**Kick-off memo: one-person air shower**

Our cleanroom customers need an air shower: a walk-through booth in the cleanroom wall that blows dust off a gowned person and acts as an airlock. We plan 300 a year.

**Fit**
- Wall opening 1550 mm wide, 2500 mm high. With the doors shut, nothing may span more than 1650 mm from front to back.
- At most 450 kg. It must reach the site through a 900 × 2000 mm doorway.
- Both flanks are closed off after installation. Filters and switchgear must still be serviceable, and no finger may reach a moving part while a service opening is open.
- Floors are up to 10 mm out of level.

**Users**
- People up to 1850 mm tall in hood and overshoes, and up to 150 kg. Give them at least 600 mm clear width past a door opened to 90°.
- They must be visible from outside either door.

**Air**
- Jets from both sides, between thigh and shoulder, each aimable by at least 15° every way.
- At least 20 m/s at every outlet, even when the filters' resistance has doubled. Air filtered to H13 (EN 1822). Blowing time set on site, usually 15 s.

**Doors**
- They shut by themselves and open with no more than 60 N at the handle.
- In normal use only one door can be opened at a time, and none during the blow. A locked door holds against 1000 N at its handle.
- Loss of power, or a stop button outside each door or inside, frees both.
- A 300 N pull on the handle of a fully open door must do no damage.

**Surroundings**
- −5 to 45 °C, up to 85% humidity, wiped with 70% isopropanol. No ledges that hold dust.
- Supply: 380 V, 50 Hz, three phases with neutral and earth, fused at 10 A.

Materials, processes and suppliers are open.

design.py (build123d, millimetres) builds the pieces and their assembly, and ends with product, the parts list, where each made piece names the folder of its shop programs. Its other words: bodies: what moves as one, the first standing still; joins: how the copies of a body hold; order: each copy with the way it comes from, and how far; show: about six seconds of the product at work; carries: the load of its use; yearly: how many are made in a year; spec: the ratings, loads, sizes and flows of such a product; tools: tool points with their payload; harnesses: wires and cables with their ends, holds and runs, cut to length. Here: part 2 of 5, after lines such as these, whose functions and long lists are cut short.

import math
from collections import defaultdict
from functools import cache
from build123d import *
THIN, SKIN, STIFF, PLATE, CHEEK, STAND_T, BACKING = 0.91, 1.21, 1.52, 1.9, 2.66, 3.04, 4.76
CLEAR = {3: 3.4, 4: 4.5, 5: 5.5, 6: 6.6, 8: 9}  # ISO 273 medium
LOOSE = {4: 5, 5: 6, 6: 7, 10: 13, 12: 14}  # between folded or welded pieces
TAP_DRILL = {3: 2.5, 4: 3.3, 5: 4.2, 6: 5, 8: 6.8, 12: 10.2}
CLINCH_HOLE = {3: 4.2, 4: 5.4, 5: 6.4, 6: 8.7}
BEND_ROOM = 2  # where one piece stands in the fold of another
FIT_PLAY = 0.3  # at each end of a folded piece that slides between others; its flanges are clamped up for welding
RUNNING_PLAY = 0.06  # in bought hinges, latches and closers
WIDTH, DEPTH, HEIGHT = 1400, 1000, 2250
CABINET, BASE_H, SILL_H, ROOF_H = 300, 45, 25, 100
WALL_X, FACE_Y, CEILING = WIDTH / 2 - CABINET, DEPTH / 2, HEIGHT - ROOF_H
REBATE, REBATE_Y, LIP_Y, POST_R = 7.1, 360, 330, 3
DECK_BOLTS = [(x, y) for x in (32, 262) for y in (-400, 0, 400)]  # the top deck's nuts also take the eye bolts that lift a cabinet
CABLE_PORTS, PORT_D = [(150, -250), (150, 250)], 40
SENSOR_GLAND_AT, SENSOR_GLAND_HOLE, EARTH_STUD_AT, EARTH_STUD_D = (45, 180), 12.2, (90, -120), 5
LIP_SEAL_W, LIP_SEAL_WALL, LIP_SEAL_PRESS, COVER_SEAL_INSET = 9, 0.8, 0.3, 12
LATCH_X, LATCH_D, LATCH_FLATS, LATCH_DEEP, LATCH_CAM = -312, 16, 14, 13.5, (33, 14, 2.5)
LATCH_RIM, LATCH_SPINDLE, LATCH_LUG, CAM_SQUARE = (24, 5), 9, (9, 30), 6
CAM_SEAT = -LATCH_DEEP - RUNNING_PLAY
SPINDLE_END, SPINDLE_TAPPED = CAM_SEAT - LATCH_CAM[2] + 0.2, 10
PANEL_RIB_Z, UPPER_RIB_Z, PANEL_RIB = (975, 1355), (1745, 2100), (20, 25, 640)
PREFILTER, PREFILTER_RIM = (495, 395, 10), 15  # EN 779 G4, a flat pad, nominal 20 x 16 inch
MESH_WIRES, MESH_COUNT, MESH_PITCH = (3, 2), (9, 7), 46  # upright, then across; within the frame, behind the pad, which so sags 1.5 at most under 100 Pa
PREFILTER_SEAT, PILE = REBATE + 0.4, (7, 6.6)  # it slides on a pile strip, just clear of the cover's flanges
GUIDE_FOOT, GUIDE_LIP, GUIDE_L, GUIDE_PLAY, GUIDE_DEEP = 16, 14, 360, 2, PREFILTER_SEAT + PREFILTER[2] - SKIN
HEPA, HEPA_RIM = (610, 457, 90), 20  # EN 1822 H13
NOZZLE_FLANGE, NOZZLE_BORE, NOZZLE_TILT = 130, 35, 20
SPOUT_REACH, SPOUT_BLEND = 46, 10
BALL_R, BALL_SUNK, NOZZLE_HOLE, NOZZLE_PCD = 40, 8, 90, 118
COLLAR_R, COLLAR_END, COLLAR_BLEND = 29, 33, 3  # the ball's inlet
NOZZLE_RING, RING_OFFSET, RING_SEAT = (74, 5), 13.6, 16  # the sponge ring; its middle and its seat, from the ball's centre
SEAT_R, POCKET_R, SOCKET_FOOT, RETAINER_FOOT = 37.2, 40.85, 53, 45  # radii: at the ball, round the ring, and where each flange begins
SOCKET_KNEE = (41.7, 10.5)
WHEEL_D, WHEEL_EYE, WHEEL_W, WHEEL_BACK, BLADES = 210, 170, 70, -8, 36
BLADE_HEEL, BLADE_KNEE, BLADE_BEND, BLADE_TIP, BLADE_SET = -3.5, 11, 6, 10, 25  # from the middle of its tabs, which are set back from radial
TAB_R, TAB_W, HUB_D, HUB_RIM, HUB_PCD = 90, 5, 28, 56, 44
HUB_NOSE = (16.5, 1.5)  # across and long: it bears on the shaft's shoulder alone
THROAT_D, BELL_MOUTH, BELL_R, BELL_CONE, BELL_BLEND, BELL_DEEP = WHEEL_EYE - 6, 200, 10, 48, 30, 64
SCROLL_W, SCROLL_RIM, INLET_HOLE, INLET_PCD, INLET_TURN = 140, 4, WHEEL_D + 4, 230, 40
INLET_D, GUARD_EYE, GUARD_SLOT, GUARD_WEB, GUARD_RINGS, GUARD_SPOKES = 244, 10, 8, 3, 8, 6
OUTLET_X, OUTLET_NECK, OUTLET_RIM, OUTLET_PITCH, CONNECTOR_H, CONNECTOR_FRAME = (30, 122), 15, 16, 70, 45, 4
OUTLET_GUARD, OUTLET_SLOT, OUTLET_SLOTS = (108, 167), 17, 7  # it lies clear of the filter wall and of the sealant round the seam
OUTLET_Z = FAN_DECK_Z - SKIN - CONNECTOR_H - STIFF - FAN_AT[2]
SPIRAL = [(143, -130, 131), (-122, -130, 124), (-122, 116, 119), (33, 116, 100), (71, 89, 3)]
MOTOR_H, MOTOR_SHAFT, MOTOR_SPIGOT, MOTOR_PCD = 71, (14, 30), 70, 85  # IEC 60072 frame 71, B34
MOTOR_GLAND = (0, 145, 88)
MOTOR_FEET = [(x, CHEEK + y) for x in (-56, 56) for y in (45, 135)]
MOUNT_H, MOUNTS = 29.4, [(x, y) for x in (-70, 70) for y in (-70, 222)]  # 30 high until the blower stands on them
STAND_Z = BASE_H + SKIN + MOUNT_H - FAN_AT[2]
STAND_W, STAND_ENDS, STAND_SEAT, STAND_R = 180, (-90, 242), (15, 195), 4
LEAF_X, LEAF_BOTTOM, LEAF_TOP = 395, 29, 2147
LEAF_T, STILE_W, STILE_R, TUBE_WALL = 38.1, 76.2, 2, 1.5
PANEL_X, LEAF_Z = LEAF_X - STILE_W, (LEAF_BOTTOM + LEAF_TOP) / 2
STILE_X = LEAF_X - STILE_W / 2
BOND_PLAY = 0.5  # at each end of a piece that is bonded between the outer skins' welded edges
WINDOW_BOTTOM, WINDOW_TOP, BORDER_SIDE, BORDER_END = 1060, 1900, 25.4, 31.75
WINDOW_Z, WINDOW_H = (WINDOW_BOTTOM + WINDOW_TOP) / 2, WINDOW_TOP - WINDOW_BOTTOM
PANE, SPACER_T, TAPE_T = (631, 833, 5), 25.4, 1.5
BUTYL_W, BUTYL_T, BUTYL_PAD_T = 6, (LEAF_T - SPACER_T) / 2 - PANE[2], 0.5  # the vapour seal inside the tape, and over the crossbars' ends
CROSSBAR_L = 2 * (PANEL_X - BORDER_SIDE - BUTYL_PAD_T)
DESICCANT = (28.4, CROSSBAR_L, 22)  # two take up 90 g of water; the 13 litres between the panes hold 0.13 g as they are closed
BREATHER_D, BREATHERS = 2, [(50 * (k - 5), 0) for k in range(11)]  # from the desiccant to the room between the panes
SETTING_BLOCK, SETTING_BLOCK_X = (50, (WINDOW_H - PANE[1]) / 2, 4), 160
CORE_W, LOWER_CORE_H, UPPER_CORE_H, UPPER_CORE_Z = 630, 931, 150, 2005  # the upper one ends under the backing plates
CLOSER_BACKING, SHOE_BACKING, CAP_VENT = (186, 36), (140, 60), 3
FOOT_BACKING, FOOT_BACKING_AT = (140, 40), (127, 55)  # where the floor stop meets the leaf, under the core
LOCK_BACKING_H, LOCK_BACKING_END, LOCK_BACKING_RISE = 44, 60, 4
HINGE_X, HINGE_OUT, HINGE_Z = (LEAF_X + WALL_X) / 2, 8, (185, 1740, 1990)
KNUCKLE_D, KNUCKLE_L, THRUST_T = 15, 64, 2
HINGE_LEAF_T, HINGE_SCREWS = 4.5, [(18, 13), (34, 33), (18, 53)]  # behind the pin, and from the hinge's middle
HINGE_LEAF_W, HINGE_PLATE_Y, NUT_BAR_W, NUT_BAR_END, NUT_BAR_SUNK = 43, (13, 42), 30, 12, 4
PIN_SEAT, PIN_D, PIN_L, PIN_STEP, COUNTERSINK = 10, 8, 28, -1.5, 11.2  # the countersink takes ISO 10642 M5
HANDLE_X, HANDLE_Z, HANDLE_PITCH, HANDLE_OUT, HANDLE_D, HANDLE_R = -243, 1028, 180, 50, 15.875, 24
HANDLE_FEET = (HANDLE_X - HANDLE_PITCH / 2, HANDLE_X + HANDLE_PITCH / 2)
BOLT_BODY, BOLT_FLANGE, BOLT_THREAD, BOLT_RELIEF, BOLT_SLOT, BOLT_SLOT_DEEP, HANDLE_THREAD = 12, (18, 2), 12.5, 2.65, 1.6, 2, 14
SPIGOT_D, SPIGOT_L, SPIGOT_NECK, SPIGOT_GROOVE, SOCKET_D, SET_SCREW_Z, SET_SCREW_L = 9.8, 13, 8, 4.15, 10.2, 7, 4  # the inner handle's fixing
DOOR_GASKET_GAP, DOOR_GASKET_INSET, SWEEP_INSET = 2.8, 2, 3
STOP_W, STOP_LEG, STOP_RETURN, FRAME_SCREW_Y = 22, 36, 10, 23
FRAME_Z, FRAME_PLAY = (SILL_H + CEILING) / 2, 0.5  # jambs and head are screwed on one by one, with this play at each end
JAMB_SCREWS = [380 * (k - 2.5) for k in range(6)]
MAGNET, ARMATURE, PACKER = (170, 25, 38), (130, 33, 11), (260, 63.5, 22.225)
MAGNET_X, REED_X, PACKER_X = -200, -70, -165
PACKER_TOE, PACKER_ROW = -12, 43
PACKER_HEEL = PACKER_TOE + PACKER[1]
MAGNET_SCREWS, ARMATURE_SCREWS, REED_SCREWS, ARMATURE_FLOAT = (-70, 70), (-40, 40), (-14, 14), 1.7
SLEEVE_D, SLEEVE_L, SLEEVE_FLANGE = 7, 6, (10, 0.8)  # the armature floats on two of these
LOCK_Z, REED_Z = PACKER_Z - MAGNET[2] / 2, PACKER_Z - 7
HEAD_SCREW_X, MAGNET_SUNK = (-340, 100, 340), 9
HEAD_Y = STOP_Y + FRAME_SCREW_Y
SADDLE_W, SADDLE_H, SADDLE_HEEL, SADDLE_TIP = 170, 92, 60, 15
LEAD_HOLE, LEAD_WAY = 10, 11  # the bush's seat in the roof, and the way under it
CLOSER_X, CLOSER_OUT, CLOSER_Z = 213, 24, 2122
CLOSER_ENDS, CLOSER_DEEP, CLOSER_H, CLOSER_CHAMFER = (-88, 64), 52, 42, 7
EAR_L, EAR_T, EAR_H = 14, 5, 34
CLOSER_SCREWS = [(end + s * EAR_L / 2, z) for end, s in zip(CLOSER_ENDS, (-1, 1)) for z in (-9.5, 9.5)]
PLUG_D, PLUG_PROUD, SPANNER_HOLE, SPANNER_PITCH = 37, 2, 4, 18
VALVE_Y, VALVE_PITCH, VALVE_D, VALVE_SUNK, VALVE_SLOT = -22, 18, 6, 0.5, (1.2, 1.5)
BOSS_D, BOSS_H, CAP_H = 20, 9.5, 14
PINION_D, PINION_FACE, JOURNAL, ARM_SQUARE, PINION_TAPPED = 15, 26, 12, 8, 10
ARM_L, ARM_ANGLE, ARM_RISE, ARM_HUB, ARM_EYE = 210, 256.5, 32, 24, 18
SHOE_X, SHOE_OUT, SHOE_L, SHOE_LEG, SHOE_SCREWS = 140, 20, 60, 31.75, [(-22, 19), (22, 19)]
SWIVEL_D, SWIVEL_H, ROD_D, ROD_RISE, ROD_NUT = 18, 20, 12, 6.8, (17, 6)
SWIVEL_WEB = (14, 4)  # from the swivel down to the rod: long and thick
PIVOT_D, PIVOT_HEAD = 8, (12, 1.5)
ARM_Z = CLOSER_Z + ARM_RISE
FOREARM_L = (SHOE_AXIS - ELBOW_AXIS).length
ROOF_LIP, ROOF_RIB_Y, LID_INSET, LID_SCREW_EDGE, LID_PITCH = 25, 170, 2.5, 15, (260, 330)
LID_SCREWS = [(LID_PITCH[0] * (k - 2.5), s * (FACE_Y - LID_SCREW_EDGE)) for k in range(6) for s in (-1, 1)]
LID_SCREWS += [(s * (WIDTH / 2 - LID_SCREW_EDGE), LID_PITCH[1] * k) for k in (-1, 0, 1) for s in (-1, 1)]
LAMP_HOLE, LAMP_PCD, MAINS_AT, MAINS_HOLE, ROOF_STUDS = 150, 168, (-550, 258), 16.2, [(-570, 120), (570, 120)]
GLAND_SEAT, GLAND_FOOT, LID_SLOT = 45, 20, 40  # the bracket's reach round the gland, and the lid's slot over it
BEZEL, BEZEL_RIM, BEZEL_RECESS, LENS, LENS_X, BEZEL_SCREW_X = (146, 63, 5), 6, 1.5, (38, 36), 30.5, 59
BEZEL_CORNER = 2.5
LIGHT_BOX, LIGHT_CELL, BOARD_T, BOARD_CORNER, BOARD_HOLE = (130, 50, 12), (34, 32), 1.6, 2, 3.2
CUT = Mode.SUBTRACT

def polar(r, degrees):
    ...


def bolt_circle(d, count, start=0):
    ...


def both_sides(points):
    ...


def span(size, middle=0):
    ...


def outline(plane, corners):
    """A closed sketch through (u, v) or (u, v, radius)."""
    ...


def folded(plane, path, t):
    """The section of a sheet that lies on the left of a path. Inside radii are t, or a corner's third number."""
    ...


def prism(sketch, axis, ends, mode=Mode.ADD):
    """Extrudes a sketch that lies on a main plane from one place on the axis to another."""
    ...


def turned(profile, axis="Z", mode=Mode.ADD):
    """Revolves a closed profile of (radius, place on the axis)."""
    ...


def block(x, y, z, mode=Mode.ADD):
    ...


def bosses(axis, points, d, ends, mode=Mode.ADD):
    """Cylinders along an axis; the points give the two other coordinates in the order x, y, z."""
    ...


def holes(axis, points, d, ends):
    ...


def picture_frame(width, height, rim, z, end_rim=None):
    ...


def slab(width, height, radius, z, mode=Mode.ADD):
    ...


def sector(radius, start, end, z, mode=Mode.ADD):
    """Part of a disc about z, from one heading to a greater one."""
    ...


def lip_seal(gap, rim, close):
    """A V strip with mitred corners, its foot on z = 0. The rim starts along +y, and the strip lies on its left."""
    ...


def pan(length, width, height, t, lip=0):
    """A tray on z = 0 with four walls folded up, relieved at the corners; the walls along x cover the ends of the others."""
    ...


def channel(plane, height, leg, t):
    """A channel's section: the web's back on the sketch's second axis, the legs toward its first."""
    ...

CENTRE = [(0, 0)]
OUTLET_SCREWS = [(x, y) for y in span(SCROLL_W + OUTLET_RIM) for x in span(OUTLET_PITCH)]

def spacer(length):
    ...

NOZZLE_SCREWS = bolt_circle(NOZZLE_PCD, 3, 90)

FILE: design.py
@cache
def make_latch_knob():
    (rim, proud), (lug, wide) = LATCH_RIM, LATCH_LUG
    top = proud + RUNNING_PLAY
    with BuildPart() as knob:
        bosses("Z", CENTRE, LATCH_SPINDLE, (CAM_SEAT, top))
        block(span(CAM_SQUARE), span(CAM_SQUARE), (SPINDLE_END, CAM_SEAT))
        holes("Z", CENTRE, 4, (SPINDLE_END, SPINDLE_END + SPINDLE_TAPPED))
        sector(lug, 0, wide, (1.2, proud - 1.2))
        turned([(0, top), (rim / 2 - 1, top), (rim / 2 - 3, 20, 2), (0, 20)])
        slab(40, 6, 2.5, (top + 3, 19))  # wings
        block(span(8), span(1.5), (16, 20), CUT)  # keyway
    return knob.part


@cache
def make_latch_cam():
    """Cranked to the grip of the cover lip. Its edges are ramped, and draw the cover home."""
    (reach, across, thick), grip, crank = LATCH_CAM, -REBATE - SKIN, (-10, -17)
    with BuildPart() as cam:
        prism(folded(Plane.XZ, [(across / 2, CAM_SEAT), (crank[0], CAM_SEAT), (crank[1], grip), (-reach, grip)], thick), "Y", span(across))
        for s in (-1, 1):
            prism(outline(Plane.YZ, [(s * across / 2, grip), (s * across / 6, grip), (s * across / 2, grip - 1.5)]), "X", (-reach, crank[0]), CUT)
        block(span(CAM_SQUARE + 0.1), span(CAM_SQUARE + 0.1), (CAM_SEAT - thick, CAM_SEAT), CUT)
    return cam.part


@cache
def make_cover_spacer():
    """A nozzle panel's screw comes tight on it, with the gasket squeezed by a quarter."""
    return spacer(REBATE - SKIN)


@cache
def make_panel_rib():
    foot, web, length = PANEL_RIB
    with BuildPart() as rib:
        prism(folded(Plane.YZ, [(foot / 2, -web), (foot / 2, 0), (-foot / 2, 0)], SKIN), "X", span(length))
    return rib.part


@cache
def make_prefilter_guide():
    """A Z strip; the filter lies toward -y. Three make a pocket that is open at the top."""
    with BuildPart() as guide:
        prism(folded(Plane.YZ, [(GUIDE_FOOT, 0), (0, 0), (0, -GUIDE_DEEP), (-GUIDE_LIP, -GUIDE_DEEP)], SKIN), "X", span(GUIDE_L))
    return guide.part


@cache
def make_prefilter_seal():
    with BuildPart() as strip:
        picture_frame(*(side - PREFILTER_RIM + PILE[0] for side in PREFILTER[:2]), PILE[0], (-PILE[1], 0))
    return strip.part


# ---------------------------------------------------------------- filters, bought

@cache
def make_filter_frame(size, rim):
    with BuildPart() as frame:
        picture_frame(size[0], size[1], rim, (-size[2], 0))
        chamfer(frame.faces().sort_by(Axis.Z)[0].outer_wire().edges(), 1)
    return frame.part


@cache
def make_filter_pleats(size, rim, count):
    width, folds = size[0] - 2 * rim, (-size[2] * 0.15, -size[2] * 0.85)
    zigzag = [(width * (k / (2 * count) - 0.5), folds[k % 2]) for k in range(2 * count + 1)]
    thick = size[2] * 0.04
    with BuildPart() as pack:
        prism(outline(Plane.XZ, [(x, z + thick) for x, z in zigzag] + [(x, z - thick) for x, z in zigzag[::-1]]), "Y", span(size[1] - 2 * rim))
    return pack.part


PREFILTER_FACE = [side - 2 * PREFILTER_RIM for side in PREFILTER[:2]]


@cache
def make_prefilter_mat():
    with BuildPart() as mat:
        block(*map(span, PREFILTER_FACE), (MESH_WIRES[0] - PREFILTER[2], 0))
    return mat.part


@cache
def make_prefilter_mesh():
    middle = MESH_WIRES[0] / 2 - PREFILTER[2]
    with BuildPart() as mesh:
        for axis, length, wire, count in zip("YX", PREFILTER_FACE[::-1], MESH_WIRES, MESH_COUNT):
            bosses(axis, [(MESH_PITCH * (k - (count - 1) / 2), middle) for k in range(count)], wire, span(length))
    return mesh.part


@cache
def make_hepa_gasket():
    with BuildPart() as gasket:
        picture_frame(HEPA[0] - 4, HEPA[1] - 4, HEPA_RIM - 4, span(6))
    return gasket.part


# ---------------------------------------------------------------- nozzle: the origin is the ball's centre, z along the jet

@cache
def make_nozzle_ball():
    """Its spout is a plain bore. The collar of its inlet meets the retainer just beyond the tilt, so the ball never leaves its rings."""
    mouth, neck = SPOUT_REACH, NOZZLE_BORE / 2 + THIN
    with BuildPart() as ball:
        for wall, mode in ((0, Mode.ADD), (THIN, CUT)):
            with BuildSketch(Plane.XZ) as section:
                Circle(BALL_R - wall)
                Rectangle(2 * (neck - wall), mouth, align=(Align.CENTER, Align.MIN))
                fillet(section.vertices().group_by(Axis.Y)[-2], SPOUT_BLEND + wall)
                Rectangle(2 * (COLLAR_R - wall), COLLAR_END, align=(Align.CENTER, Align.MAX))
                fillet(section.vertices().group_by(Axis.Y)[1], COLLAR_BLEND + wall)
                with Locations((0, -COLLAR_END)):
                    Rectangle(2 * BALL_R, COLLAR_END + mouth, align=Align.MIN, mode=Mode.INTERSECT)
            revolve(axis=Axis.Z, mode=mode)
    return ball.part


@cache
def make_nozzle_socket():
    """Its pocket, like the retainer's, squeezes a sponge ring on the ball by 30%; the two hold the aim with about 1 N m."""
    with BuildPart() as socket:
        revolve(folded(Plane.XZ, [(SEAT_R, RING_SEAT), (POCKET_R, RING_SEAT, 2), (*SOCKET_KNEE, 2), (SOCKET_FOOT, BALL_SUNK, 2), (NOZZLE_FLANGE / 2, BALL_SUNK)], THIN), Axis.Z)
        holes("Z", NOZZLE_SCREWS, CLEAR[4], (0, RING_SEAT))
    return socket.part


@cache
def make_nozzle_retainer():
    flange = BALL_SUNK - SKIN
    with BuildPart() as ring:
        revolve(folded(Plane.XZ, [(NOZZLE_FLANGE / 2, flange), (RETAINER_FOOT, flange, 3), (POCKET_R, -RING_SEAT, 2), (SEAT_R, -RING_SEAT)], THIN), Axis.Z)
        holes("Z", NOZZLE_SCREWS, CLEAR[4], (0, flange))
    return ring.part


# ---------------------------------------------------------------- blower

@cache
def make_scroll_wrap():
    (left, right), neck = OUTLET_X, OUTLET_Z - OUTLET_NECK
    with BuildPart() as wrap:
        prism(folded(Plane.XZ, [(right, OUTLET_Z), (right, neck), *SPIRAL, (left, neck), (left, OUTLET_Z)], SKIN), "Y", (-SCROLL_W, 0))
    return wrap.part


def cheek_outline():
    (right, low, first), (left, _, second), (_, _, third) = SPIRAL[:3]
    rim, neck, high = SCROLL_RIM, OUTLET_X[0] - SCROLL_RIM, INLET_D / 2 + 2
    return outline(Plane.XZ, [(OUTLET_X[1] + rim, OUTLET_Z), (right + rim, low - rim, first + rim), (left - rim, low - rim, second + rim),
                              (left - rim, high, third + rim), (neck, high, 10), (neck, OUTLET_Z)])


INLET_SCREWS, FLANGE_SCREWS, HUB_SCREWS = bolt_circle(INLET_PCD, 3, INLET_TURN), bolt_circle(MOTOR_PCD, 4, 45), bolt_circle(HUB_PCD, 4, 45)


@cache
def make_motor_cheek():
    with BuildPart() as cheek:
        prism(cheek_outline(), "Y", (0, CHEEK))
        holes("Y", CENTRE, MOTOR_SPIGOT + 0.2, (0, CHEEK))  # IEC 60072 face FT85
        holes("Y", FLANGE_SCREWS, CLEAR[6], (0, CHEEK))
    return cheek.part


@cache
def make_inlet_cheek():
    with BuildPart() as cheek:
        prism(cheek_outline(), "Y", (-STIFF, 0))
        holes("Y", CENTRE, INLET_HOLE, (-STIFF, 0))
        holes("Y", INLET_SCREWS, CLINCH_HOLE[4], (-STIFF, 0))
    return cheek.part


OUTLET_SIZE = (OUTLET_X[1] - OUTLET_X[0] + 2 * OUTLET_RIM, SCROLL_W + 2 * OUTLET_RIM)


@cache
def make_outlet_flange():
    with BuildPart() as flange:
        picture_frame(*OUTLET_SIZE, OUTLET_RIM, (0, STIFF))
        holes("Z", OUTLET_SCREWS, LOOSE[4], (0, STIFF))
    return flange.part


@cache
def make_connector_frame():
    with BuildPart() as frame:
        picture_frame(*OUTLET_SIZE, OUTLET_RIM, (0, CONNECTOR_FRAME))
        holes("Z", OUTLET_SCREWS, 4, (0, CONNECTOR_FRAME))
    return frame.part


@cache
def make_connector_sleeve():
    """Its fold stands out 8 mm all round, so the blower may settle and shake on its mounts."""
    levels = ((CONNECTOR_FRAME, 0), (CONNECTOR_H / 2, 8), (CONNECTOR_H - CONNECTOR_FRAME, 0))
    with BuildPart() as sleeve:
        for wall, mode in ((1.5, Mode.ADD), (0, CUT)):
            for z, bulge in levels:
                with BuildSketch(Plane.XY.offset(z)):
                    Rectangle(*(size + 2 * (bulge + wall - OUTLET_RIM) for size in OUTLET_SIZE))
            loft(ruled=True, mode=mode)
    return sleeve.part


@cache
def make_inlet_ring():
    """A bell whose plain throat reaches into the wheel's eye."""
    throat = THROAT_D / 2
    with BuildPart() as bell:
        revolve(folded(Plane.XY, [(INLET_D / 2, 0), (BELL_MOUTH / 2, 0, BELL_R), (throat, BELL_CONE, BELL_BLEND), (throat, BELL_DEEP)], THIN), Axis.Y)
        holes("Y", INLET_SCREWS, CLEAR[4], (-THIN, 0))
    return bell.part


@cache
def make_inlet_guard():
    """Keeps fingers from the wheel while the lower cover is open; 30 N on its longest ring make 90 MPa."""
    with BuildPart() as guard:
        bosses("Y", CENTRE, INLET_D, (-CHEEK, 0))
        with BuildSketch(Plane.XZ):
            for k in reversed(range(GUARD_RINGS)):
                inside = GUARD_EYE + k * (GUARD_SLOT + GUARD_WEB)
                Circle(inside + GUARD_SLOT)
                Circle(inside, mode=CUT)
            for k in range(GUARD_SPOKES // 2):
                Rectangle(INLET_D, 2 * GUARD_WEB, INLET_TURN + 360 * k / GUARD_SPOKES, mode=CUT)
        extrude(amount=CHEEK, mode=CUT)
        holes("Y", INLET_SCREWS, CLEAR[4], (-CHEEK, 0))
    return guard.part


@cache
def make_outlet_guard():
    """Lies on the fan deck and keeps a hand from the wheel while the HEPA filter is out; 30 N on a bar make 100 MPa."""
    with BuildPart() as guard:
        block(span(OUTLET_GUARD[0]), span(OUTLET_GUARD[1]), (0, CHEEK))
        with BuildSketch():
            with GridLocations(0, OUTLET_SLOT + GUARD_WEB, 1, OUTLET_SLOTS):
                Rectangle(OUTLET_X[1] - OUTLET_X[0], OUTLET_SLOT)
        extrude(amount=CHEEK, mode=CUT)
        holes("Z", OUTLET_SCREWS, CLEAR[4], (0, CHEEK))
    return guard.part


BLADE_SEATS = [Rot(0, 360 * k / BLADES, 0) * Pos(X=TAB_R) * Rot(0, BLADE_SET, 0) for k in range(BLADES)]


def blade_slots(y):
    with Locations(*BLADE_SEATS):
        block(span(TAB_W + 0.2), y, span(THIN + 0.3), CUT)


@cache
def make_wheel_disc():
    with BuildPart() as disc:
        bosses("Y", CENTRE, WHEEL_D, (-STIFF, 0))
        holes("Y", CENTRE, HUB_D + 0.1, (-STIFF, 0))
        holes("Y", HUB_SCREWS, CLEAR[5], (-STIFF, 0))
        blade_slots((-STIFF, 0))
    return disc.part


@cache
def make_wheel_ring():
    with BuildPart() as ring:
        bosses("Y", CENTRE, WHEEL_D, (-SKIN, 0))
        holes("Y", CENTRE, WHEEL_EYE, (-SKIN, 0))
        blade_slots((-SKIN, 0))
    return ring.part


@cache
def make_wheel_blade():
    """Cupped through a right angle, so that heel and tip both point forward; it has a tab at each end."""
    with BuildPart() as blade:
        prism(folded(Plane.XZ, [(BLADE_HEEL, -THIN / 2), (BLADE_KNEE, -THIN / 2, BLADE_BEND), (BLADE_KNEE, BLADE_TIP)], THIN), "Y", (-WHEEL_W, 0))
        block(span(TAB_W), (-WHEEL_W - SKIN, STIFF), span(THIN))
    return blade.part


HUB_END, HUB_FLANGE, KEYWAY = CHEEK - MOTOR_SHAFT[1] - 1, (WHEEL_BACK, -2), (5, MOTOR_SHAFT[0] / 2 + 2.3)  # DIN 6885 keyway


def hub_profile():
    bore, body, rim, (seat, back) = MOTOR_SHAFT[0] / 2, HUB_D / 2, HUB_RIM / 2, HUB_FLANGE
    nose, relief = HUB_NOSE[0] / 2, CHEEK - HUB_NOSE[1]
    return [(bore + 0.3, CHEEK), (nose, CHEEK), (nose, relief), (body - 0.5, relief), (body, relief - 0.5), (body, back), (rim - 0.5, back), (rim, back - 0.5),
            (rim, seat + 0.5), (rim - 0.5, seat), (body, seat), (body, HUB_END + 1), (body - 1, HUB_END), (bore + 0.5, HUB_END), (bore, HUB_END + 0.5), (bore, CHEEK - 0.3)]


@cache
def make_wheel_hub():
    with BuildPart() as hub:
        turned(hub_profile(), "Y")
        block(span(KEYWAY[0]), (HUB_END, CHEEK), (0, KEYWAY[1]), CUT)
        holes("Y", HUB_SCREWS, 5, HUB_FLANGE)
    return hub.part


@cache
def make_blower_stand():
    top, (near, far) = -MOTOR_H - STAND_T, STAND_SEAT
    bends = [(y, z, STAND_R) for y, z in ((near, STAND_Z), (near, top), (far, top), (far, STAND_Z))]
    with BuildPart() as stand:
        prism(folded(Plane.YZ, [(STAND_ENDS[0], STAND_Z), *bends, (STAND_ENDS[1], STAND_Z)], STAND_T), "X", span(STAND_W))
        holes("Z", MOTOR_FEET, LOOSE[6], (top, -MOTOR_H))
        holes("Z", MOUNTS, LOOSE[6], (STAND_Z, STAND_Z + STAND_T))
    return stand.part


ROTOR = [(8.5, 0), (8.5, 45), (32, 45), (32, 125), (8.5, 125), (8.5, 165), (0, 165)]


@cache
def make_motor_case():
    """The flange face lies on y = 0."""
    feet = [(x, y - CHEEK) for x, y in MOTOR_FEET]
    with BuildPart() as case:
        turned([(0, 0), (17, 0), (17, -2.5), (MOTOR_SPIGOT / 2, -2.5), (MOTOR_SPIGOT / 2, 0), (52.5, 0), (52.5, 14), (60, 22), (60, 155), (69, 155), (69, 215, 14), (0, 215)], "Y")
        with Locations(*[Rot(0, angle, 0) for angle in range(-135, 136, 15) if abs(angle) > 35]):
            block(span(2.5), (26, 150), (58, 68))  # cooling fins
        for s in (-1, 1):
            block((s * 30, s * 68), (33, 147), (-MOTOR_H, 8 - MOTOR_H))
            block((s * 30, s * 38), (33, 147), (-MOTOR_H, -44))
        block(span(72), (45, 125), (45, 108))  # terminal box
        bosses("Y", [MOTOR_GLAND[::2]], 20, (125, MOTOR_GLAND[1]))  # its cable gland
        holes("Z", feet, 7, (-MOTOR_H, 8 - MOTOR_H))
        holes("Y", FLANGE_SCREWS, 6, (0, 12))
        turned([(0, 0), *[(r + 0.04 * bool(r), y) for r, y in ROTOR]], "Y", CUT)
    return case.part


KEY_SEAT = (span(5), (-26, -4), (MOTOR_SHAFT[0] / 2 - 3, MOTOR_SHAFT[0] / 2 + 2))


@cache
def make_motor_shaft():
    r, end = MOTOR_SHAFT[0] / 2, -MOTOR_SHAFT[1]
    with BuildPart() as shaft:
        turned([(0, end), (r - 0.5, end), (r, end + 0.5), (r, 0), *ROTOR], "Y")
        block(*KEY_SEAT, CUT)
        holes("Y", CENTRE, 5, (end, end + 12.5))
    return shaft.part


@cache
def make_shaft_key():
    with BuildPart() as key:
        block(*KEY_SEAT)
    return key.part


@cache
def make_rubber_mount():
    with BuildPart() as mount:
        turned([(0, -10), (3, -10), (3, 0), (12.5, 0), (12.5, MOUNT_H), (3, MOUNT_H), (3, MOUNT_H - 8), (0, MOUNT_H - 8)])
    return mount.part


# ---------------------------------------------------------------- door leaf: the outer face on z = 0, y is up

LEAF_H = LEAF_TOP - LEAF_BOTTOM
LEAF_HINGE_HOLES = [(z + rise - LEAF_Z, HINGE_OUT - y) for z in HINGE_Z for y, rise in HINGE_SCREWS]


def box_tube(width, deep, length, radius=0):
    """Box section along y, about its middle."""
    for inset, mode in ((0, Mode.ADD), (TUBE_WALL, CUT)):
        corners = [(i * (width / 2 - inset), j * (deep / 2 - inset), max(radius - inset, 0)) for i, j in ((-1, -1), (1, -1), (1, 1), (-1, 1))]
        prism(outline(Plane.XZ, corners), "Y", span(length), mode)


@cache
def make_hinge_stile():
    with BuildPart() as stile:
        box_tube(STILE_W, LEAF_T, LEAF_H, STILE_R)
        holes("X", [(y, z + LEAF_T / 2) for y, z in LEAF_HINGE_HOLES], CLEAR[5], (0, STILE_W))
    return stile.part


@cache
def make_lock_stile():
    foot = [(HANDLE_FEET[0] + STILE_X, HANDLE_Z - LEAF_Z)]
    with BuildPart() as stile:
        box_tube(STILE_W, LEAF_T, LEAF_H, STILE_R)
        holes("Z", foot, CLEAR[8], (0, LEAF_T))
        holes("Z", foot, BOLT_BODY + 0.2, (-LEAF_T, 0))
    return stile.part


@cache
def make_stile_cap():
    with BuildPart() as cap:
        slab(STILE_W - 2 * TUBE_WALL, LEAF_T - 2 * TUBE_WALL, 1, (-STIFF, 0))
        holes("Z", CENTRE, CAP_VENT, (-STIFF, 0))  # vents the tube as it is welded shut
    return cap.part


def nut_bar(ends, tapped):
    with BuildPart() as bar:
        block((-BACKING, 0), ends, span(NUT_BAR_W, -LEAF_T / 2))
        holes("X", tapped, 5, (-BACKING, 0))
    return bar.part


@cache
def make_lower_nut_bar():
    return nut_bar((NUT_BAR_SUNK - LEAF_H / 2, LEAF_HINGE_HOLES[2][0] + NUT_BAR_END), LEAF_HINGE_HOLES[:3])


@cache
def make_upper_nut_bar():
    return nut_bar((LEAF_HINGE_HOLES[3][0] - NUT_BAR_END, LEAF_H / 2 - NUT_BAR_SUNK), LEAF_HINGE_HOLES[3:])


LOWER_PANEL_Z, LOWER_PANEL_H = (LEAF_BOTTOM + WINDOW_BOTTOM) / 2, WINDOW_BOTTOM - LEAF_BOTTOM
UPPER_PANEL_Z, UPPER_PANEL_H = (LEAF_TOP + WINDOW_TOP) / 2, LEAF_TOP - WINDOW_TOP
PANEL_FOOT = [(HANDLE_FEET[1], HANDLE_Z - LOWER_PANEL_Z)]
ARMATURE_HOLES = [(MAGNET_X + x, LOCK_Z - UPPER_PANEL_Z) for x in ARMATURE_SCREWS]
ACTUATOR_HOLES = [(REED_X + x, REED_Z - UPPER_PANEL_Z) for x in REED_SCREWS]


def outer_skin(height):
    """The outer half of a panel, about the leaf's middle plane; its sides are seam welded to the stiles."""
    edge, face = height / 2, LEAF_T / 2
    prism(folded(Plane.YZ, [(edge, -face), (edge, face), (-edge, face), (-edge, -face)], SKIN), "X", span(2 * PANEL_X))


def inner_skin(height):
    """A pan with its face on z = 0, bonded between the stiles and the outer skin's edges."""
    pan(2 * (PANEL_X - FIT_PLAY), height - 2 * (SKIN + BOND_PLAY), LEAF_T / 2, SKIN)


@cache
def make_skin_sealant(height):
    """Bonds an inner skin's flanges to the stiles and the outer skin's edges, and fills the groove between them and the pan's corners."""
    fold, length, sunk = 2 * SKIN, height - 2 * SKIN, 0.3
    flat_x, flat_y = span(2 * (PANEL_X - FIT_PLAY - fold)), span(length - 2 * (BOND_PLAY + fold))
    with BuildPart() as bead:
        picture_frame(2 * PANEL_X, length, FIT_PLAY + fold, (sunk, fold), BOND_PLAY + fold)
        holes("Y", [(x, fold) for x in flat_x], 2 * fold, flat_y)
        holes("X", [(y, fold) for y in flat_y], 2 * fold, flat_x)
        picture_frame(2 * PANEL_X, length, FIT_PLAY, (fold, LEAF_T / 2), BOND_PLAY)
        for s in (-1, 1):
            block((s * PANEL_X, s * (PANEL_X + STILE_R)), span(length), (sunk, STILE_R))
            holes("Y", [(s * (PANEL_X + STILE_R), STILE_R)], 2 * STILE_R, span(length))
    return bead.part


@cache
def make_lower_outer_skin():
    with BuildPart() as skin:
        outer_skin(LOWER_PANEL_H)
        holes("Z", PANEL_FOOT, CLEAR[8], span(LEAF_T))
    return skin.part


@cache
def make_lower_inner_skin():
    with BuildPart() as skin:
        inner_skin(LOWER_PANEL_H)
        holes("Z", PANEL_FOOT, BOLT_BODY + 0.2, span(LEAF_T))
    return skin.part


@cache
def make_upper_outer_skin():
    with BuildPart() as skin:
        outer_skin(UPPER_PANEL_H)
        holes("Z", [(CLOSER_X + x, CLOSER_Z + z - UPPER_PANEL_Z) for x, z in CLOSER_SCREWS], CLEAR[5], (LEAF_T / 2 - SKIN, LEAF_T))
    return skin.part


@cache
def make_upper_inner_skin():
    with BuildPart() as skin:
        inner_skin(UPPER_PANEL_H)
        holes("Z", ARMATURE_HOLES, CLEAR[5], span(LEAF_T))
        holes("Z", ACTUATOR_HOLES, CLEAR[3], span(LEAF_T))
    return skin.part


@cache
def make_closer_backing():
    with BuildPart() as plate:
        block(span(CLOSER_BACKING[0], sum(CLOSER_ENDS) / 2), span(CLOSER_BACKING[1]), (-BACKING, 0))
        holes("Z", CLOSER_SCREWS, 5, (-BACKING, 0))
    return plate.part


@cache
def make_foot_backing():
    """Spreads the floor stop's push on the outer skin."""
    with BuildPart() as plate:
        block(span(FOOT_BACKING[0]), span(FOOT_BACKING[1]), (-BACKING, 0))
    return plate.part


@cache
def make_lock_backing():
    ends = (ARMATURE_HOLES[0][0] - LOCK_BACKING_END, ACTUATOR_HOLES[1][0] + LOCK_BACKING_END)
    with BuildPart() as plate:
        block(ends, span(LOCK_BACKING_H, LOCK_Z + LOCK_BACKING_RISE - UPPER_PANEL_Z), (0, BACKING))
        holes("Z", ARMATURE_HOLES, 5, (0, BACKING))
        holes("Z", ACTUATOR_HOLES, 3, (0, BACKING))
    return plate.part


@cache
def make_lower_core():
    with BuildPart() as core:
        Box(CORE_W, LOWER_CORE_H, LEAF_T - 2 * SKIN)
    return core.part


@cache
def make_upper_core():
    with BuildPart() as core:
        Box(CORE_W, UPPER_CORE_H, LEAF_T - 2 * SKIN)
    return core.part


@cache
def make_window_upright():
    with BuildPart() as bar:
        box_tube(BORDER_SIDE, SPACER_T, WINDOW_H - 2 * BOND_PLAY)
    return bar.part


@cache
def make_window_crossbar():
    with BuildPart() as bar:
        box_tube(BORDER_END, SPACER_T, CROSSBAR_L)
        holes("X", BREATHERS, BREATHER_D, (0, BORDER_END))
    return bar.part


@cache
def make_desiccant():
    """A sleeve of beads that fills a crossbar."""
    with BuildPart() as pack:
        Box(*DESICCANT)
        fillet(pack.edges().filter_by(Axis.Y), 3)
    return pack.part


@cache
def make_butyl_pad():
    with BuildPart() as pad:
        Box(BORDER_END, BUTYL_PAD_T, SPACER_T)
    return pad.part


@cache
def make_butyl_seal():
    """As the pane has pressed it flat, along the spacers' inner edge."""
    with BuildPart() as seal:
        picture_frame(2 * (PANEL_X - BORDER_SIDE + BUTYL_W), WINDOW_H - 2 * (BORDER_END - BUTYL_W), BUTYL_W, span(BUTYL_T))
    return seal.part


@cache
def make_glazing_tape():
    with BuildPart() as tape:
        picture_frame(PANE[0], PANE[1], BORDER_SIDE - SETTING_BLOCK[1] - BUTYL_W, span(TAPE_T), BORDER_END - SETTING_BLOCK[1] - BUTYL_W)
    return tape.part


@cache
def make_pane():
    with BuildPart() as pane:
        Box(*PANE)
    return pane.part


SETTING_BLOCKS = [(s * SETTING_BLOCK_X, (SETTING_BLOCK[1] - WINDOW_H) / 2, (SETTING_BLOCK[2] - PANE[2]) / 2) for s in (-1, 1)]


@cache
def make_setting_block():
    with BuildPart() as pad:
        Box(*SETTING_BLOCK)
    return pad.part


@cache
def make_glazing_sealant():
    """Fills the joint round a pane, so that glass never meets steel."""
    with BuildPart() as bead:
        picture_frame(2 * PANEL_X, WINDOW_H, PANEL_X - PANE[0] / 2, span(PANE[2]), SETTING_BLOCK[1])
        with Locations(*SETTING_BLOCKS):
            Box(*SETTING_BLOCK, mode=CUT)
    return bead.part


HANDLE_ENDS = [(x, 0) for x in span(HANDLE_PITCH)]


@cache
def handle_bar():
    left, right = span(HANDLE_PITCH)
    with BuildPart() as bar:
        with BuildLine() as path:
            FilletPolyline((left, 0, 0), (left, 0, HANDLE_OUT), (right, 0, HANDLE_OUT), (right, 0, 0), radius=HANDLE_R)
        with BuildSketch():
            with Locations((left, 0)):
                Circle(HANDLE_D / 2)
        sweep(path=path.wire())
    return bar.part


@cache
def make_handle():
    with BuildPart() as handle:
        add(handle_bar())
        holes("Z", HANDLE_ENDS, 8, (0, HANDLE_THREAD))
        holes("Z", HANDLE_ENDS, TAP_DRILL[8], (0, HANDLE_THREAD + 3))
    return handle.part


@cache
def make_inner_handle():
    """Slips over the bolts' spigots; the set screws are underneath."""
    with BuildPart() as handle:
        add(handle_bar())
        holes("Z", HANDLE_ENDS, SOCKET_D, (0, SPIGOT_L + 1))
        holes("Y", [(x, SET_SCREW_Z) for x, _ in HANDLE_ENDS], 4, (-HANDLE_D, 0))
    return handle.part


BOLT_SHOULDER, BOLT_TOP, BOLT_GROOVE = TUBE_WALL - LEAF_T, BOLT_FLANGE[1] + SPIGOT_L, span(SPIGOT_GROOVE, BOLT_FLANGE[1] + SET_SCREW_Z)


def handle_bolt_profile():
    body, rim, flange, spigot, neck, (low, high) = BOLT_BODY / 2, BOLT_FLANGE[0] / 2, BOLT_FLANGE[1], SPIGOT_D / 2, SPIGOT_NECK / 2, BOLT_GROOVE
    tip, run_out = BOLT_SHOULDER - BOLT_THREAD, BOLT_SHOULDER - BOLT_RELIEF
    return [(0, tip), (3.1, tip), (4, tip + 0.9), (4, run_out), (3.1, run_out), (3.1, BOLT_SHOULDER), (body - 0.3, BOLT_SHOULDER), (body, BOLT_SHOULDER + 0.3),
            (body, 0), (rim, 0), (rim, flange - 0.5), (rim - 0.5, flange), (spigot, flange), (spigot, low), (neck, low), (neck, high), (spigot, high),
            (spigot, BOLT_TOP - 0.8), (spigot - 0.8, BOLT_TOP), (0, BOLT_TOP)]


@cache
def make_handle_bolt():
    """Screws into the outer handle through the leaf, which its body keeps from being crushed; z = 0 is the leaf's inner face."""
    with BuildPart() as bolt:
        turned(handle_bolt_profile())
        block(span(SPIGOT_D), span(BOLT_SLOT), (BOLT_TOP - BOLT_SLOT_DEEP, BOLT_TOP), CUT)
    return bolt.part


# ---------------------------------------------------------------- hinge: the origin is on the pin, between the two halves

HINGE_FACE = WALL_X - HINGE_X - HINGE_LEAF_T


@cache
def hinge_casting():
    bottom, top, r = -THRUST_T / 2 - KNUCKLE_L, -THRUST_T / 2, KNUCKLE_D / 2
    with BuildPart() as casting:
        with BuildSketch(Plane.XY.offset(top)) as section:
            Circle(r)
            with Locations((HINGE_FACE, 0)):
                Rectangle(HINGE_LEAF_T, HINGE_LEAF_W, align=Align.MIN)
            fillet([v for v in section.vertices() if r / 2 < v.Y < r], 1)
        extrude(amount=2 - KNUCKLE_L)
        turned([(0, bottom), (r, bottom, 1.9), (r, bottom + 2), (0, bottom + 2)])
    return casting.part


@cache
def make_hinge_half():
    top = -THRUST_T / 2
    with BuildPart() as half:
        add(hinge_casting())
        holes("Z", CENTRE, PIN_SEAT, (top - PIN_L, top))
        with Locations(*[Pos(HINGE_FACE, y, -drop) * Rot(0, -90, 0) for y, drop in HINGE_SCREWS]):
            CounterSinkHole(CLEAR[5] / 2, COUNTERSINK / 2, HINGE_LEAF_T, 90)
    return half.part


def hinge_pin_profile():
    seat, r, bottom, top = PIN_SEAT / 2 + 0.02, PIN_D / 2 - 0.06, -THRUST_T / 2 - PIN_L, PIN_L - 2  # the bush closes by 0.03 as it is pressed in
    return [(0, bottom), (seat - 0.4, bottom), (seat, bottom + 1.5), (seat, PIN_STEP), (r, PIN_STEP), (r, top - 3), (r - 1.2, top), (0, top)]


@cache
def make_hinge_pin():
    with BuildPart() as pin:
        turned(hinge_pin_profile())
    return pin.part


def hinge_bush_profile():
    seat, bore, half, top = PIN_SEAT / 2 + 0.02, PIN_D / 2, THRUST_T / 2, PIN_L - 3
    return [(bore, 0.5 - half), (bore + 0.5, -half), (7.2, -half), (7.2, half), (seat, half), (seat, top - 1), (seat - 0.3, top), (bore, top)]


@cache
def make_hinge_bush():
    """Its flange is the thrust washer."""
    with BuildPart() as bush:
        turned(hinge_bush_profile())
    return bush.part

# ---------------------------------------------------------------- door frame and lock: the gasket's seat on y = 0

STOP_SECTION = [(-STOP_W, STOP_RETURN), (-STOP_W, 0, 2.5), (0, 0, 2.5), (0, STOP_LEG)]
FRAME_OPENING = 2 * (WALL_X - STOP_W)
LOCK_FIXINGS = [(x, y) for y in (0, PACKER_ROW) for x in MAGNET_SCREWS]


@cache
def make_jamb():
    with BuildPart() as jamb:
        prism(folded(Plane.XY, STOP_SECTION, STIFF), "Z", span(CEILING - SILL_H - 2 * FRAME_PLAY))
        holes("X", [(FRAME_SCREW_Y, z) for z in JAMB_SCREWS], LOOSE[5], (-STIFF, 0))
    return jamb.part


@cache
def make_frame_head():
    sheet = (-STIFF, 0)
    with BuildPart() as head:
        prism(folded(Plane.ZY, STOP_SECTION, STIFF), "X", span(FRAME_OPENING - 2 * FRAME_PLAY))
        block(span(2 * (WALL_X - STIFF - FRAME_PLAY)), (STOP_RETURN + 1, STOP_LEG), sheet)
        block(span(PACKER[0], PACKER_X), (STOP_LEG, FRAME_SCREW_Y + PACKER_HEEL), sheet)  # over the lock's packer
        holes("Z", [(x, FRAME_SCREW_Y) for x in HEAD_SCREW_X] + [(MAGNET_X + x, FRAME_SCREW_Y + y) for x, y in LOCK_FIXINGS], LOOSE[5], sheet)
        holes("Z", [(x, FRAME_SCREW_Y) for x in (MAGNET_X, REED_X)], LEAD_WAY, sheet)
    return head.part


@cache
def make_lock_packer():
    tall = (0, PACKER[2])
    with BuildPart() as bar:
        block(span(PACKER[0]), (PACKER_TOE, PACKER_HEEL), tall)
        holes("Z", [(MAGNET_X + x - PACKER_X, y) for x, y in LOCK_FIXINGS], CLEAR[5], tall)
        holes("Z", [(x - PACKER_X, 0) for x in (MAGNET_X, REED_X)], LEAD_WAY, tall)
        holes("Z", [(REED_X + x - PACKER_X, 0) for x in REED_SCREWS], 3, (0, 10))
    return bar.part


@cache
def make_lock_magnet():
    """It hangs under z = 0, on screws at y = 0."""
    face = ARMATURE_FLOAT + ARMATURE[2] - DOOR_GASKET_GAP - FRAME_SCREW_Y
    screws = [(x, 0) for x in MAGNET_SCREWS]
    with BuildPart() as magnet:
        block(span(MAGNET[0]), (face, face + MAGNET[1]), (-MAGNET[2], 0))
        for z in (-7, 7):  # potting between the three poles
            block(span(ARMATURE[0] - 6), (face, face + 0.5), span(6, z - MAGNET[2] / 2), CUT)
        holes("Z", screws, CLEAR[5], (-MAGNET[2], 0))
        holes("Z", screws, 9.5, (-MAGNET[2], MAGNET_SUNK - MAGNET[2]))
    return magnet.part


@cache
def make_armature():
    screws = [(x, 0) for x in ARMATURE_SCREWS]
    with BuildPart() as plate:
        slab(ARMATURE[0], ARMATURE[1], 2, (0, ARMATURE[2]))
        holes("Z", screws, SLEEVE_D + 0.5, (0, ARMATURE[2]))
        holes("Z", screws, SLEEVE_FLANGE[0] + 1, (SLEEVE_L - ARMATURE_FLOAT, ARMATURE[2]))
    return plate.part


@cache
def make_reed_block():
    """The case of the reed switch, and of its magnet."""
    with BuildPart() as case:
        slab(40, 12, 2, (0, 12))
        holes("Z", [(x, 0) for x in REED_SCREWS], CLEAR[3], (0, 12))
        holes("Z", [(x, 0) for x in REED_SCREWS], 6.5, (9, 12))
    return case.part


@cache
def make_door_gasket():
    """Up one jamb, along the head and down the other. The shut leaf folds the lip down from 4.5 with about 1 N a metre."""
    x, foot, head = LEAF_X - DOOR_GASKET_INSET, SILL_H + FRAME_PLAY - LEAF_Z, LEAF_H / 2 - DOOR_GASKET_INSET
    with BuildPart() as gasket:
        lip_seal(DOOR_GASKET_GAP, [(x, foot), (x, head), (-x, head), (-x, foot)], close=False)
    return gasket.part


@cache
def make_door_sweep():
    """Under the leaf, whose foot is z = 0; its lip wipes the flush sill."""
    wide, wall, tip = LIP_SEAL_W, LIP_SEAL_WALL, SILL_H - LEAF_BOTTOM - LIP_SEAL_PRESS
    with BuildPart() as strip:
        prism(outline(Plane.YZ, [(0, 0), (-wide, 0), (-wide, -wall), (-2 * wall, -wall), (-wall, tip), (0, tip)]), "X", span(2 * (LEAF_X - DOOR_GASKET_INSET)))
    return strip.part


# ---------------------------------------------------------------- door closer, bought

@cache
def make_closer_body():
    left, right = CLOSER_ENDS
    front, top, cut = CLOSER_OUT - CLOSER_DEEP, CLOSER_H / 2, CLOSER_CHAMFER
    with BuildPart() as body:
        prism(outline(Plane.YZ, [(CLOSER_OUT, -top), (CLOSER_OUT, top), (front + cut, top), (front, top - cut), (front, cut - top), (front + cut, -top)]), "X", CLOSER_ENDS)
        block((left - EAR_L, right + EAR_L), (CLOSER_OUT - EAR_T, CLOSER_OUT), span(EAR_H))
        holes("Y", CLOSER_SCREWS, CLEAR[5], (0, CLOSER_OUT))
        bosses("X", CENTRE, PLUG_D, (left - PLUG_PROUD, right + PLUG_PROUD))
        for end, valves in ((left, [0]), (right, span(VALVE_PITCH))):  # back-check; sweep and latch
            holes("X", [(0, z) for z in span(SPANNER_PITCH)], SPANNER_HOLE, span(2 * PLUG_PROUD, end))
            holes("X", [(VALVE_Y, z) for z in valves], VALVE_D, span(2 * VALVE_SUNK, end))
            for z in valves:
                block(span(2 * VALVE_SLOT[1], end), span(VALVE_SLOT[0], VALVE_Y), span(VALVE_D - 1, z), CUT)
        bosses("Z", CENTRE, BOSS_D, (top, top + BOSS_H))
        holes("Z", CENTRE, JOURNAL + RUNNING_PLAY, (-top, top + BOSS_H))
        holes("Z", CENTRE, PINION_D + 1, span(PINION_FACE + 2 * RUNNING_PLAY))
    return body.part


PINION_TOP = ARM_RISE + BACKING - 0.3


@cache
def make_closer_pinion():
    with BuildPart() as pinion:
        bosses("Z", CENTRE, JOURNAL, (-CLOSER_H / 2 - CAP_H / 2, PINION_TOP))
        bosses("Z", CENTRE, PINION_D, span(PINION_FACE))
        with Locations(*[Rot(0, 0, ARM_ANGLE + 90 * k) for k in range(4)]):
            block((ARM_SQUARE / 2, JOURNAL), span(JOURNAL), (ARM_RISE, PINION_TOP), CUT)
        holes("Z", CENTRE, 4, (PINION_TOP - PINION_TAPPED, PINION_TOP))
    return pinion.part


@cache
def make_pinion_cap():
    """Covers the pinion's unused end."""
    bore, rim = JOURNAL / 2 + 2, BOSS_D / 2
    with BuildPart() as cap:
        turned([(bore, 0), (rim, 0), (rim, CAP_H, 4), (0, CAP_H), (0, CAP_H - 3), (bore, CAP_H - 3)])
    return cap.part


@cache
def make_closer_arm():
    hub, eye = ARM_HUB / 2, ARM_EYE / 2
    lean = math.degrees(math.acos((hub - eye) / ARM_L))
    (a, b), (c, d) = polar(hub, lean), polar(eye, lean)
    with BuildPart() as arm:
        with BuildSketch():
            with BuildLine():
                ThreePointArc((a, b), (-hub, 0), (a, -b))
                Line((a, -b), (ARM_L + c, -d))
                ThreePointArc((ARM_L + c, -d), (ARM_L + eye, 0), (ARM_L + c, d))
                Line((ARM_L + c, d), (a, b))
            make_face()
            Rectangle(ARM_SQUARE + 0.2, ARM_SQUARE + 0.2, mode=CUT)  # the springs take up the play
        extrude(amount=BACKING)
        holes("Z", [(ARM_L, 0)], PIVOT_D, (0, BACKING))
    return arm.part


@cache
def make_closer_forearm():
    """A rod with a lock nut, low in a swivel at each end, whose pins are riveted under the arm and the shoe."""
    r, pin, head, under = SWIVEL_D / 2, (PIVOT_D - RUNNING_PLAY) / 2, PIVOT_HEAD[0] / 2, -BACKING - RUNNING_PLAY
    with BuildPart() as forearm:
        turned([(0, SWIVEL_H), (r - 1.5, SWIVEL_H), (r, SWIVEL_H - 1.5), (r, 0), (pin, 0), (pin, under), (head, under), (head, under - PIVOT_HEAD[1], 1), (0, under - PIVOT_HEAD[1])])
        bosses("X", [(0, ROD_RISE)], ROD_D, (0, FOREARM_L / 2))
        prism(outline(Plane.XZ, [(r - 2, ROD_RISE), (r + SWIVEL_WEB[0], ROD_RISE), (r - 2, SWIVEL_H - 1)]), "Y", span(SWIVEL_WEB[1]))
        mirror(about=Plane.YZ.offset(FOREARM_L / 2))
        prism(outline(Plane.YZ, [(y, z + ROD_RISE) for y, z in bolt_circle(ROD_NUT[0] / math.cos(math.pi / 6), 6)]), "X", span(ROD_NUT[1], FOREARM_L / 2))
    return forearm.part


@cache
def make_closer_shoe():
    with BuildPart() as shoe:
        prism(outline(Plane.YZ, [(0, 0), (0, SHOE_LEG), (-BACKING, SHOE_LEG), (-BACKING, BACKING), (-SHOE_LEG, BACKING), (-SHOE_LEG, 0)]), "X", span(SHOE_L))
        holes("Y", SHOE_SCREWS, CLEAR[5], (-BACKING, 0))
        holes("Z", [(0, -SHOE_OUT)], PIVOT_D, (0, BACKING))
    return shoe.part


# ---------------------------------------------------------------- roof

ROOF_BOLTS = both_sides([(WALL_X + x, y) for x, y in DECK_BOLTS])
ROOF_PORTS = both_sides([(WALL_X + x, y) for x, y in CABLE_PORTS])
HEAD_NUTS, LEAD_HOLES = (both_sides([(x, HEAD_Y) for x in row]) for row in (HEAD_SCREW_X, (MAGNET_X, REED_X)))
LOCK_HOLES = both_sides([(MAGNET_X + x, HEAD_Y + y) for x, y in LOCK_FIXINGS])
LAMP_SCREWS = bolt_circle(LAMP_PCD, 3)


@cache
def make_roof_box():
    ceiling = (0, SKIN)
    with BuildPart() as roof:
        pan(WIDTH, DEPTH, ROOF_H - SKIN, SKIN, ROOF_LIP)
        holes("Z", ROOF_BOLTS, LOOSE[6], ceiling)
        holes("Z", ROOF_PORTS, PORT_D, ceiling)
        holes("Z", HEAD_NUTS, CLINCH_HOLE[5], ceiling)
        holes("Z", LOCK_HOLES, LOOSE[5], ceiling)
        holes("Z", LEAD_HOLES, LEAD_HOLE, ceiling)
        holes("Z", ROOF_STUDS, EARTH_STUD_D, ceiling)
        holes("Z", CENTRE, LAMP_HOLE, ceiling)
        holes("Z", LAMP_SCREWS, CLINCH_HOLE[4], ceiling)
        holes("Z", LID_SCREWS, CLINCH_HOLE[5], (ROOF_H / 2, ROOF_H))
        for s in (1, -1):
            holes("Y", [(s * (SHOE_X + x), ARM_Z + z - CEILING) for x, z in SHOE_SCREWS], CLEAR[5], (-s * FACE_Y, -s * (FACE_Y - SKIN)))
    return roof.part


@cache
def make_lock_saddle():
    """Stands on the ceiling over a lock's four screws; its two cheeks take the pull on a locked door into the roof's wall."""
    (left, right), face, floor = span(SADDLE_W), SKIN - FACE_Y - HEAD_Y, (0, STAND_T)
    with BuildPart() as saddle:
        prism(folded(Plane.XZ, [(left, SADDLE_H), (left, 0), (right, 0), (right, SADDLE_H)], STAND_T), "Y", (face, SADDLE_HEEL))
        prism(outline(Plane.YZ, [(face + SADDLE_TIP, SADDLE_H), (SADDLE_HEEL, 2 * SADDLE_TIP), (SADDLE_HEEL, SADDLE_H)]), "X", (left, right), CUT)
        block((left, right), (face, face + BEND_ROOM), (0, 3 * STAND_T), CUT)  # clears the roof's bend
        holes("Z", LOCK_FIXINGS, CLINCH_HOLE[5], floor)
        holes("Z", CENTRE, 2 * LEAD_HOLE, floor)
    return saddle.part


@cache
def make_gland_bracket():
    """Carries the mains gland just under the lid, which so lifts off with the cable in place. It butts on the roof's lip and stands on its floor."""
    floor = 2 * SKIN - ROOF_H + PLATE
    with BuildPart() as bracket:
        section = folded(Plane.YZ, [(GLAND_SEAT + GLAND_FOOT, floor), (GLAND_SEAT, floor), (GLAND_SEAT, 0), (-GLAND_SEAT, 0)], PLATE)
        prism(section, "X", (ROOF_LIP - WIDTH / 2 - MAINS_AT[0], GLAND_SEAT))
        holes("Z", CENTRE, MAINS_HOLE, (-PLATE, 0))
    return bracket.part


@cache
def make_shoe_backing():
    with BuildPart() as plate:
        block(span(SHOE_BACKING[0]), (0, SHOE_BACKING[1]), (-BACKING, 0))
        holes("Z", SHOE_SCREWS, 5, (-BACKING, 0))
    return plate.part


@cache
def make_roof_rib():
    with BuildPart() as rib:
        prism(channel(Plane.YZ, ROOF_H - 2 * SKIN, ROOF_LIP, SKIN), "X", span(2 * WALL_X))
    return rib.part


@cache
def make_roof_lid():
    with BuildPart() as lid:
        slab(WIDTH - 2 * LID_INSET, DEPTH - 2 * LID_INSET, 2, (0, SKIN))
        holes("Z", LID_SCREWS, LOOSE[5], (0, SKIN))
        holes("Z", [MAINS_AT], LID_SLOT, (0, SKIN))
        block((-WIDTH / 2, MAINS_AT[0]), span(LID_SLOT, MAINS_AT[1]), (0, SKIN), CUT)
    return lid.part


# ---------------------------------------------------------------- controls: the panel's face on z = 0, y is up

BEZEL_SCREWS = [(-BEZEL_SCREW_X, 0), (BEZEL_SCREW_X, 0)]


@cache
def make_indicator_bezel():
    width, height, thick = BEZEL
    with BuildPart() as bezel:
        slab(width, height, 2, (0, thick))
        slab(width - 2 * BEZEL_RIM, height - 2 * BEZEL_RIM, BEZEL_CORNER, (thick - BEZEL_RECESS, thick), CUT)
        with BuildSketch():
            with GridLocations(2 * LENS_X, 0, 2, 1):
                RectangleRounded(*LENS, BEZEL_CORNER)
        extrude(amount=thick, mode=CUT)
        holes("Z", BEZEL_SCREWS, CLEAR[3], (0, thick))
    return bezel.part


@cache
def make_indicator_lens():
    with BuildPart() as lens:
        slab(LENS[0] - 0.1, LENS[1] - 0.1, BEZEL_CORNER, (0, BEZEL[2]))
    return lens.part


@cache
def make_light_box():
    """Parts the red light from the green, and spaces the board."""
    with BuildPart() as box:
        slab(LIGHT_BOX[0], LIGHT_BOX[1], 2, (-LIGHT_BOX[2], 0))
        with BuildSketch():
            with GridLocations(2 * LENS_X, 0, 2, 1):
                RectangleRounded(*LIGHT_CELL, 3.5)
        extrude(amount=-LIGHT_BOX[2], mode=CUT)
        holes("Z", BEZEL_SCREWS, CLEAR[3], (-LIGHT_BOX[2], 0))
    return box.part
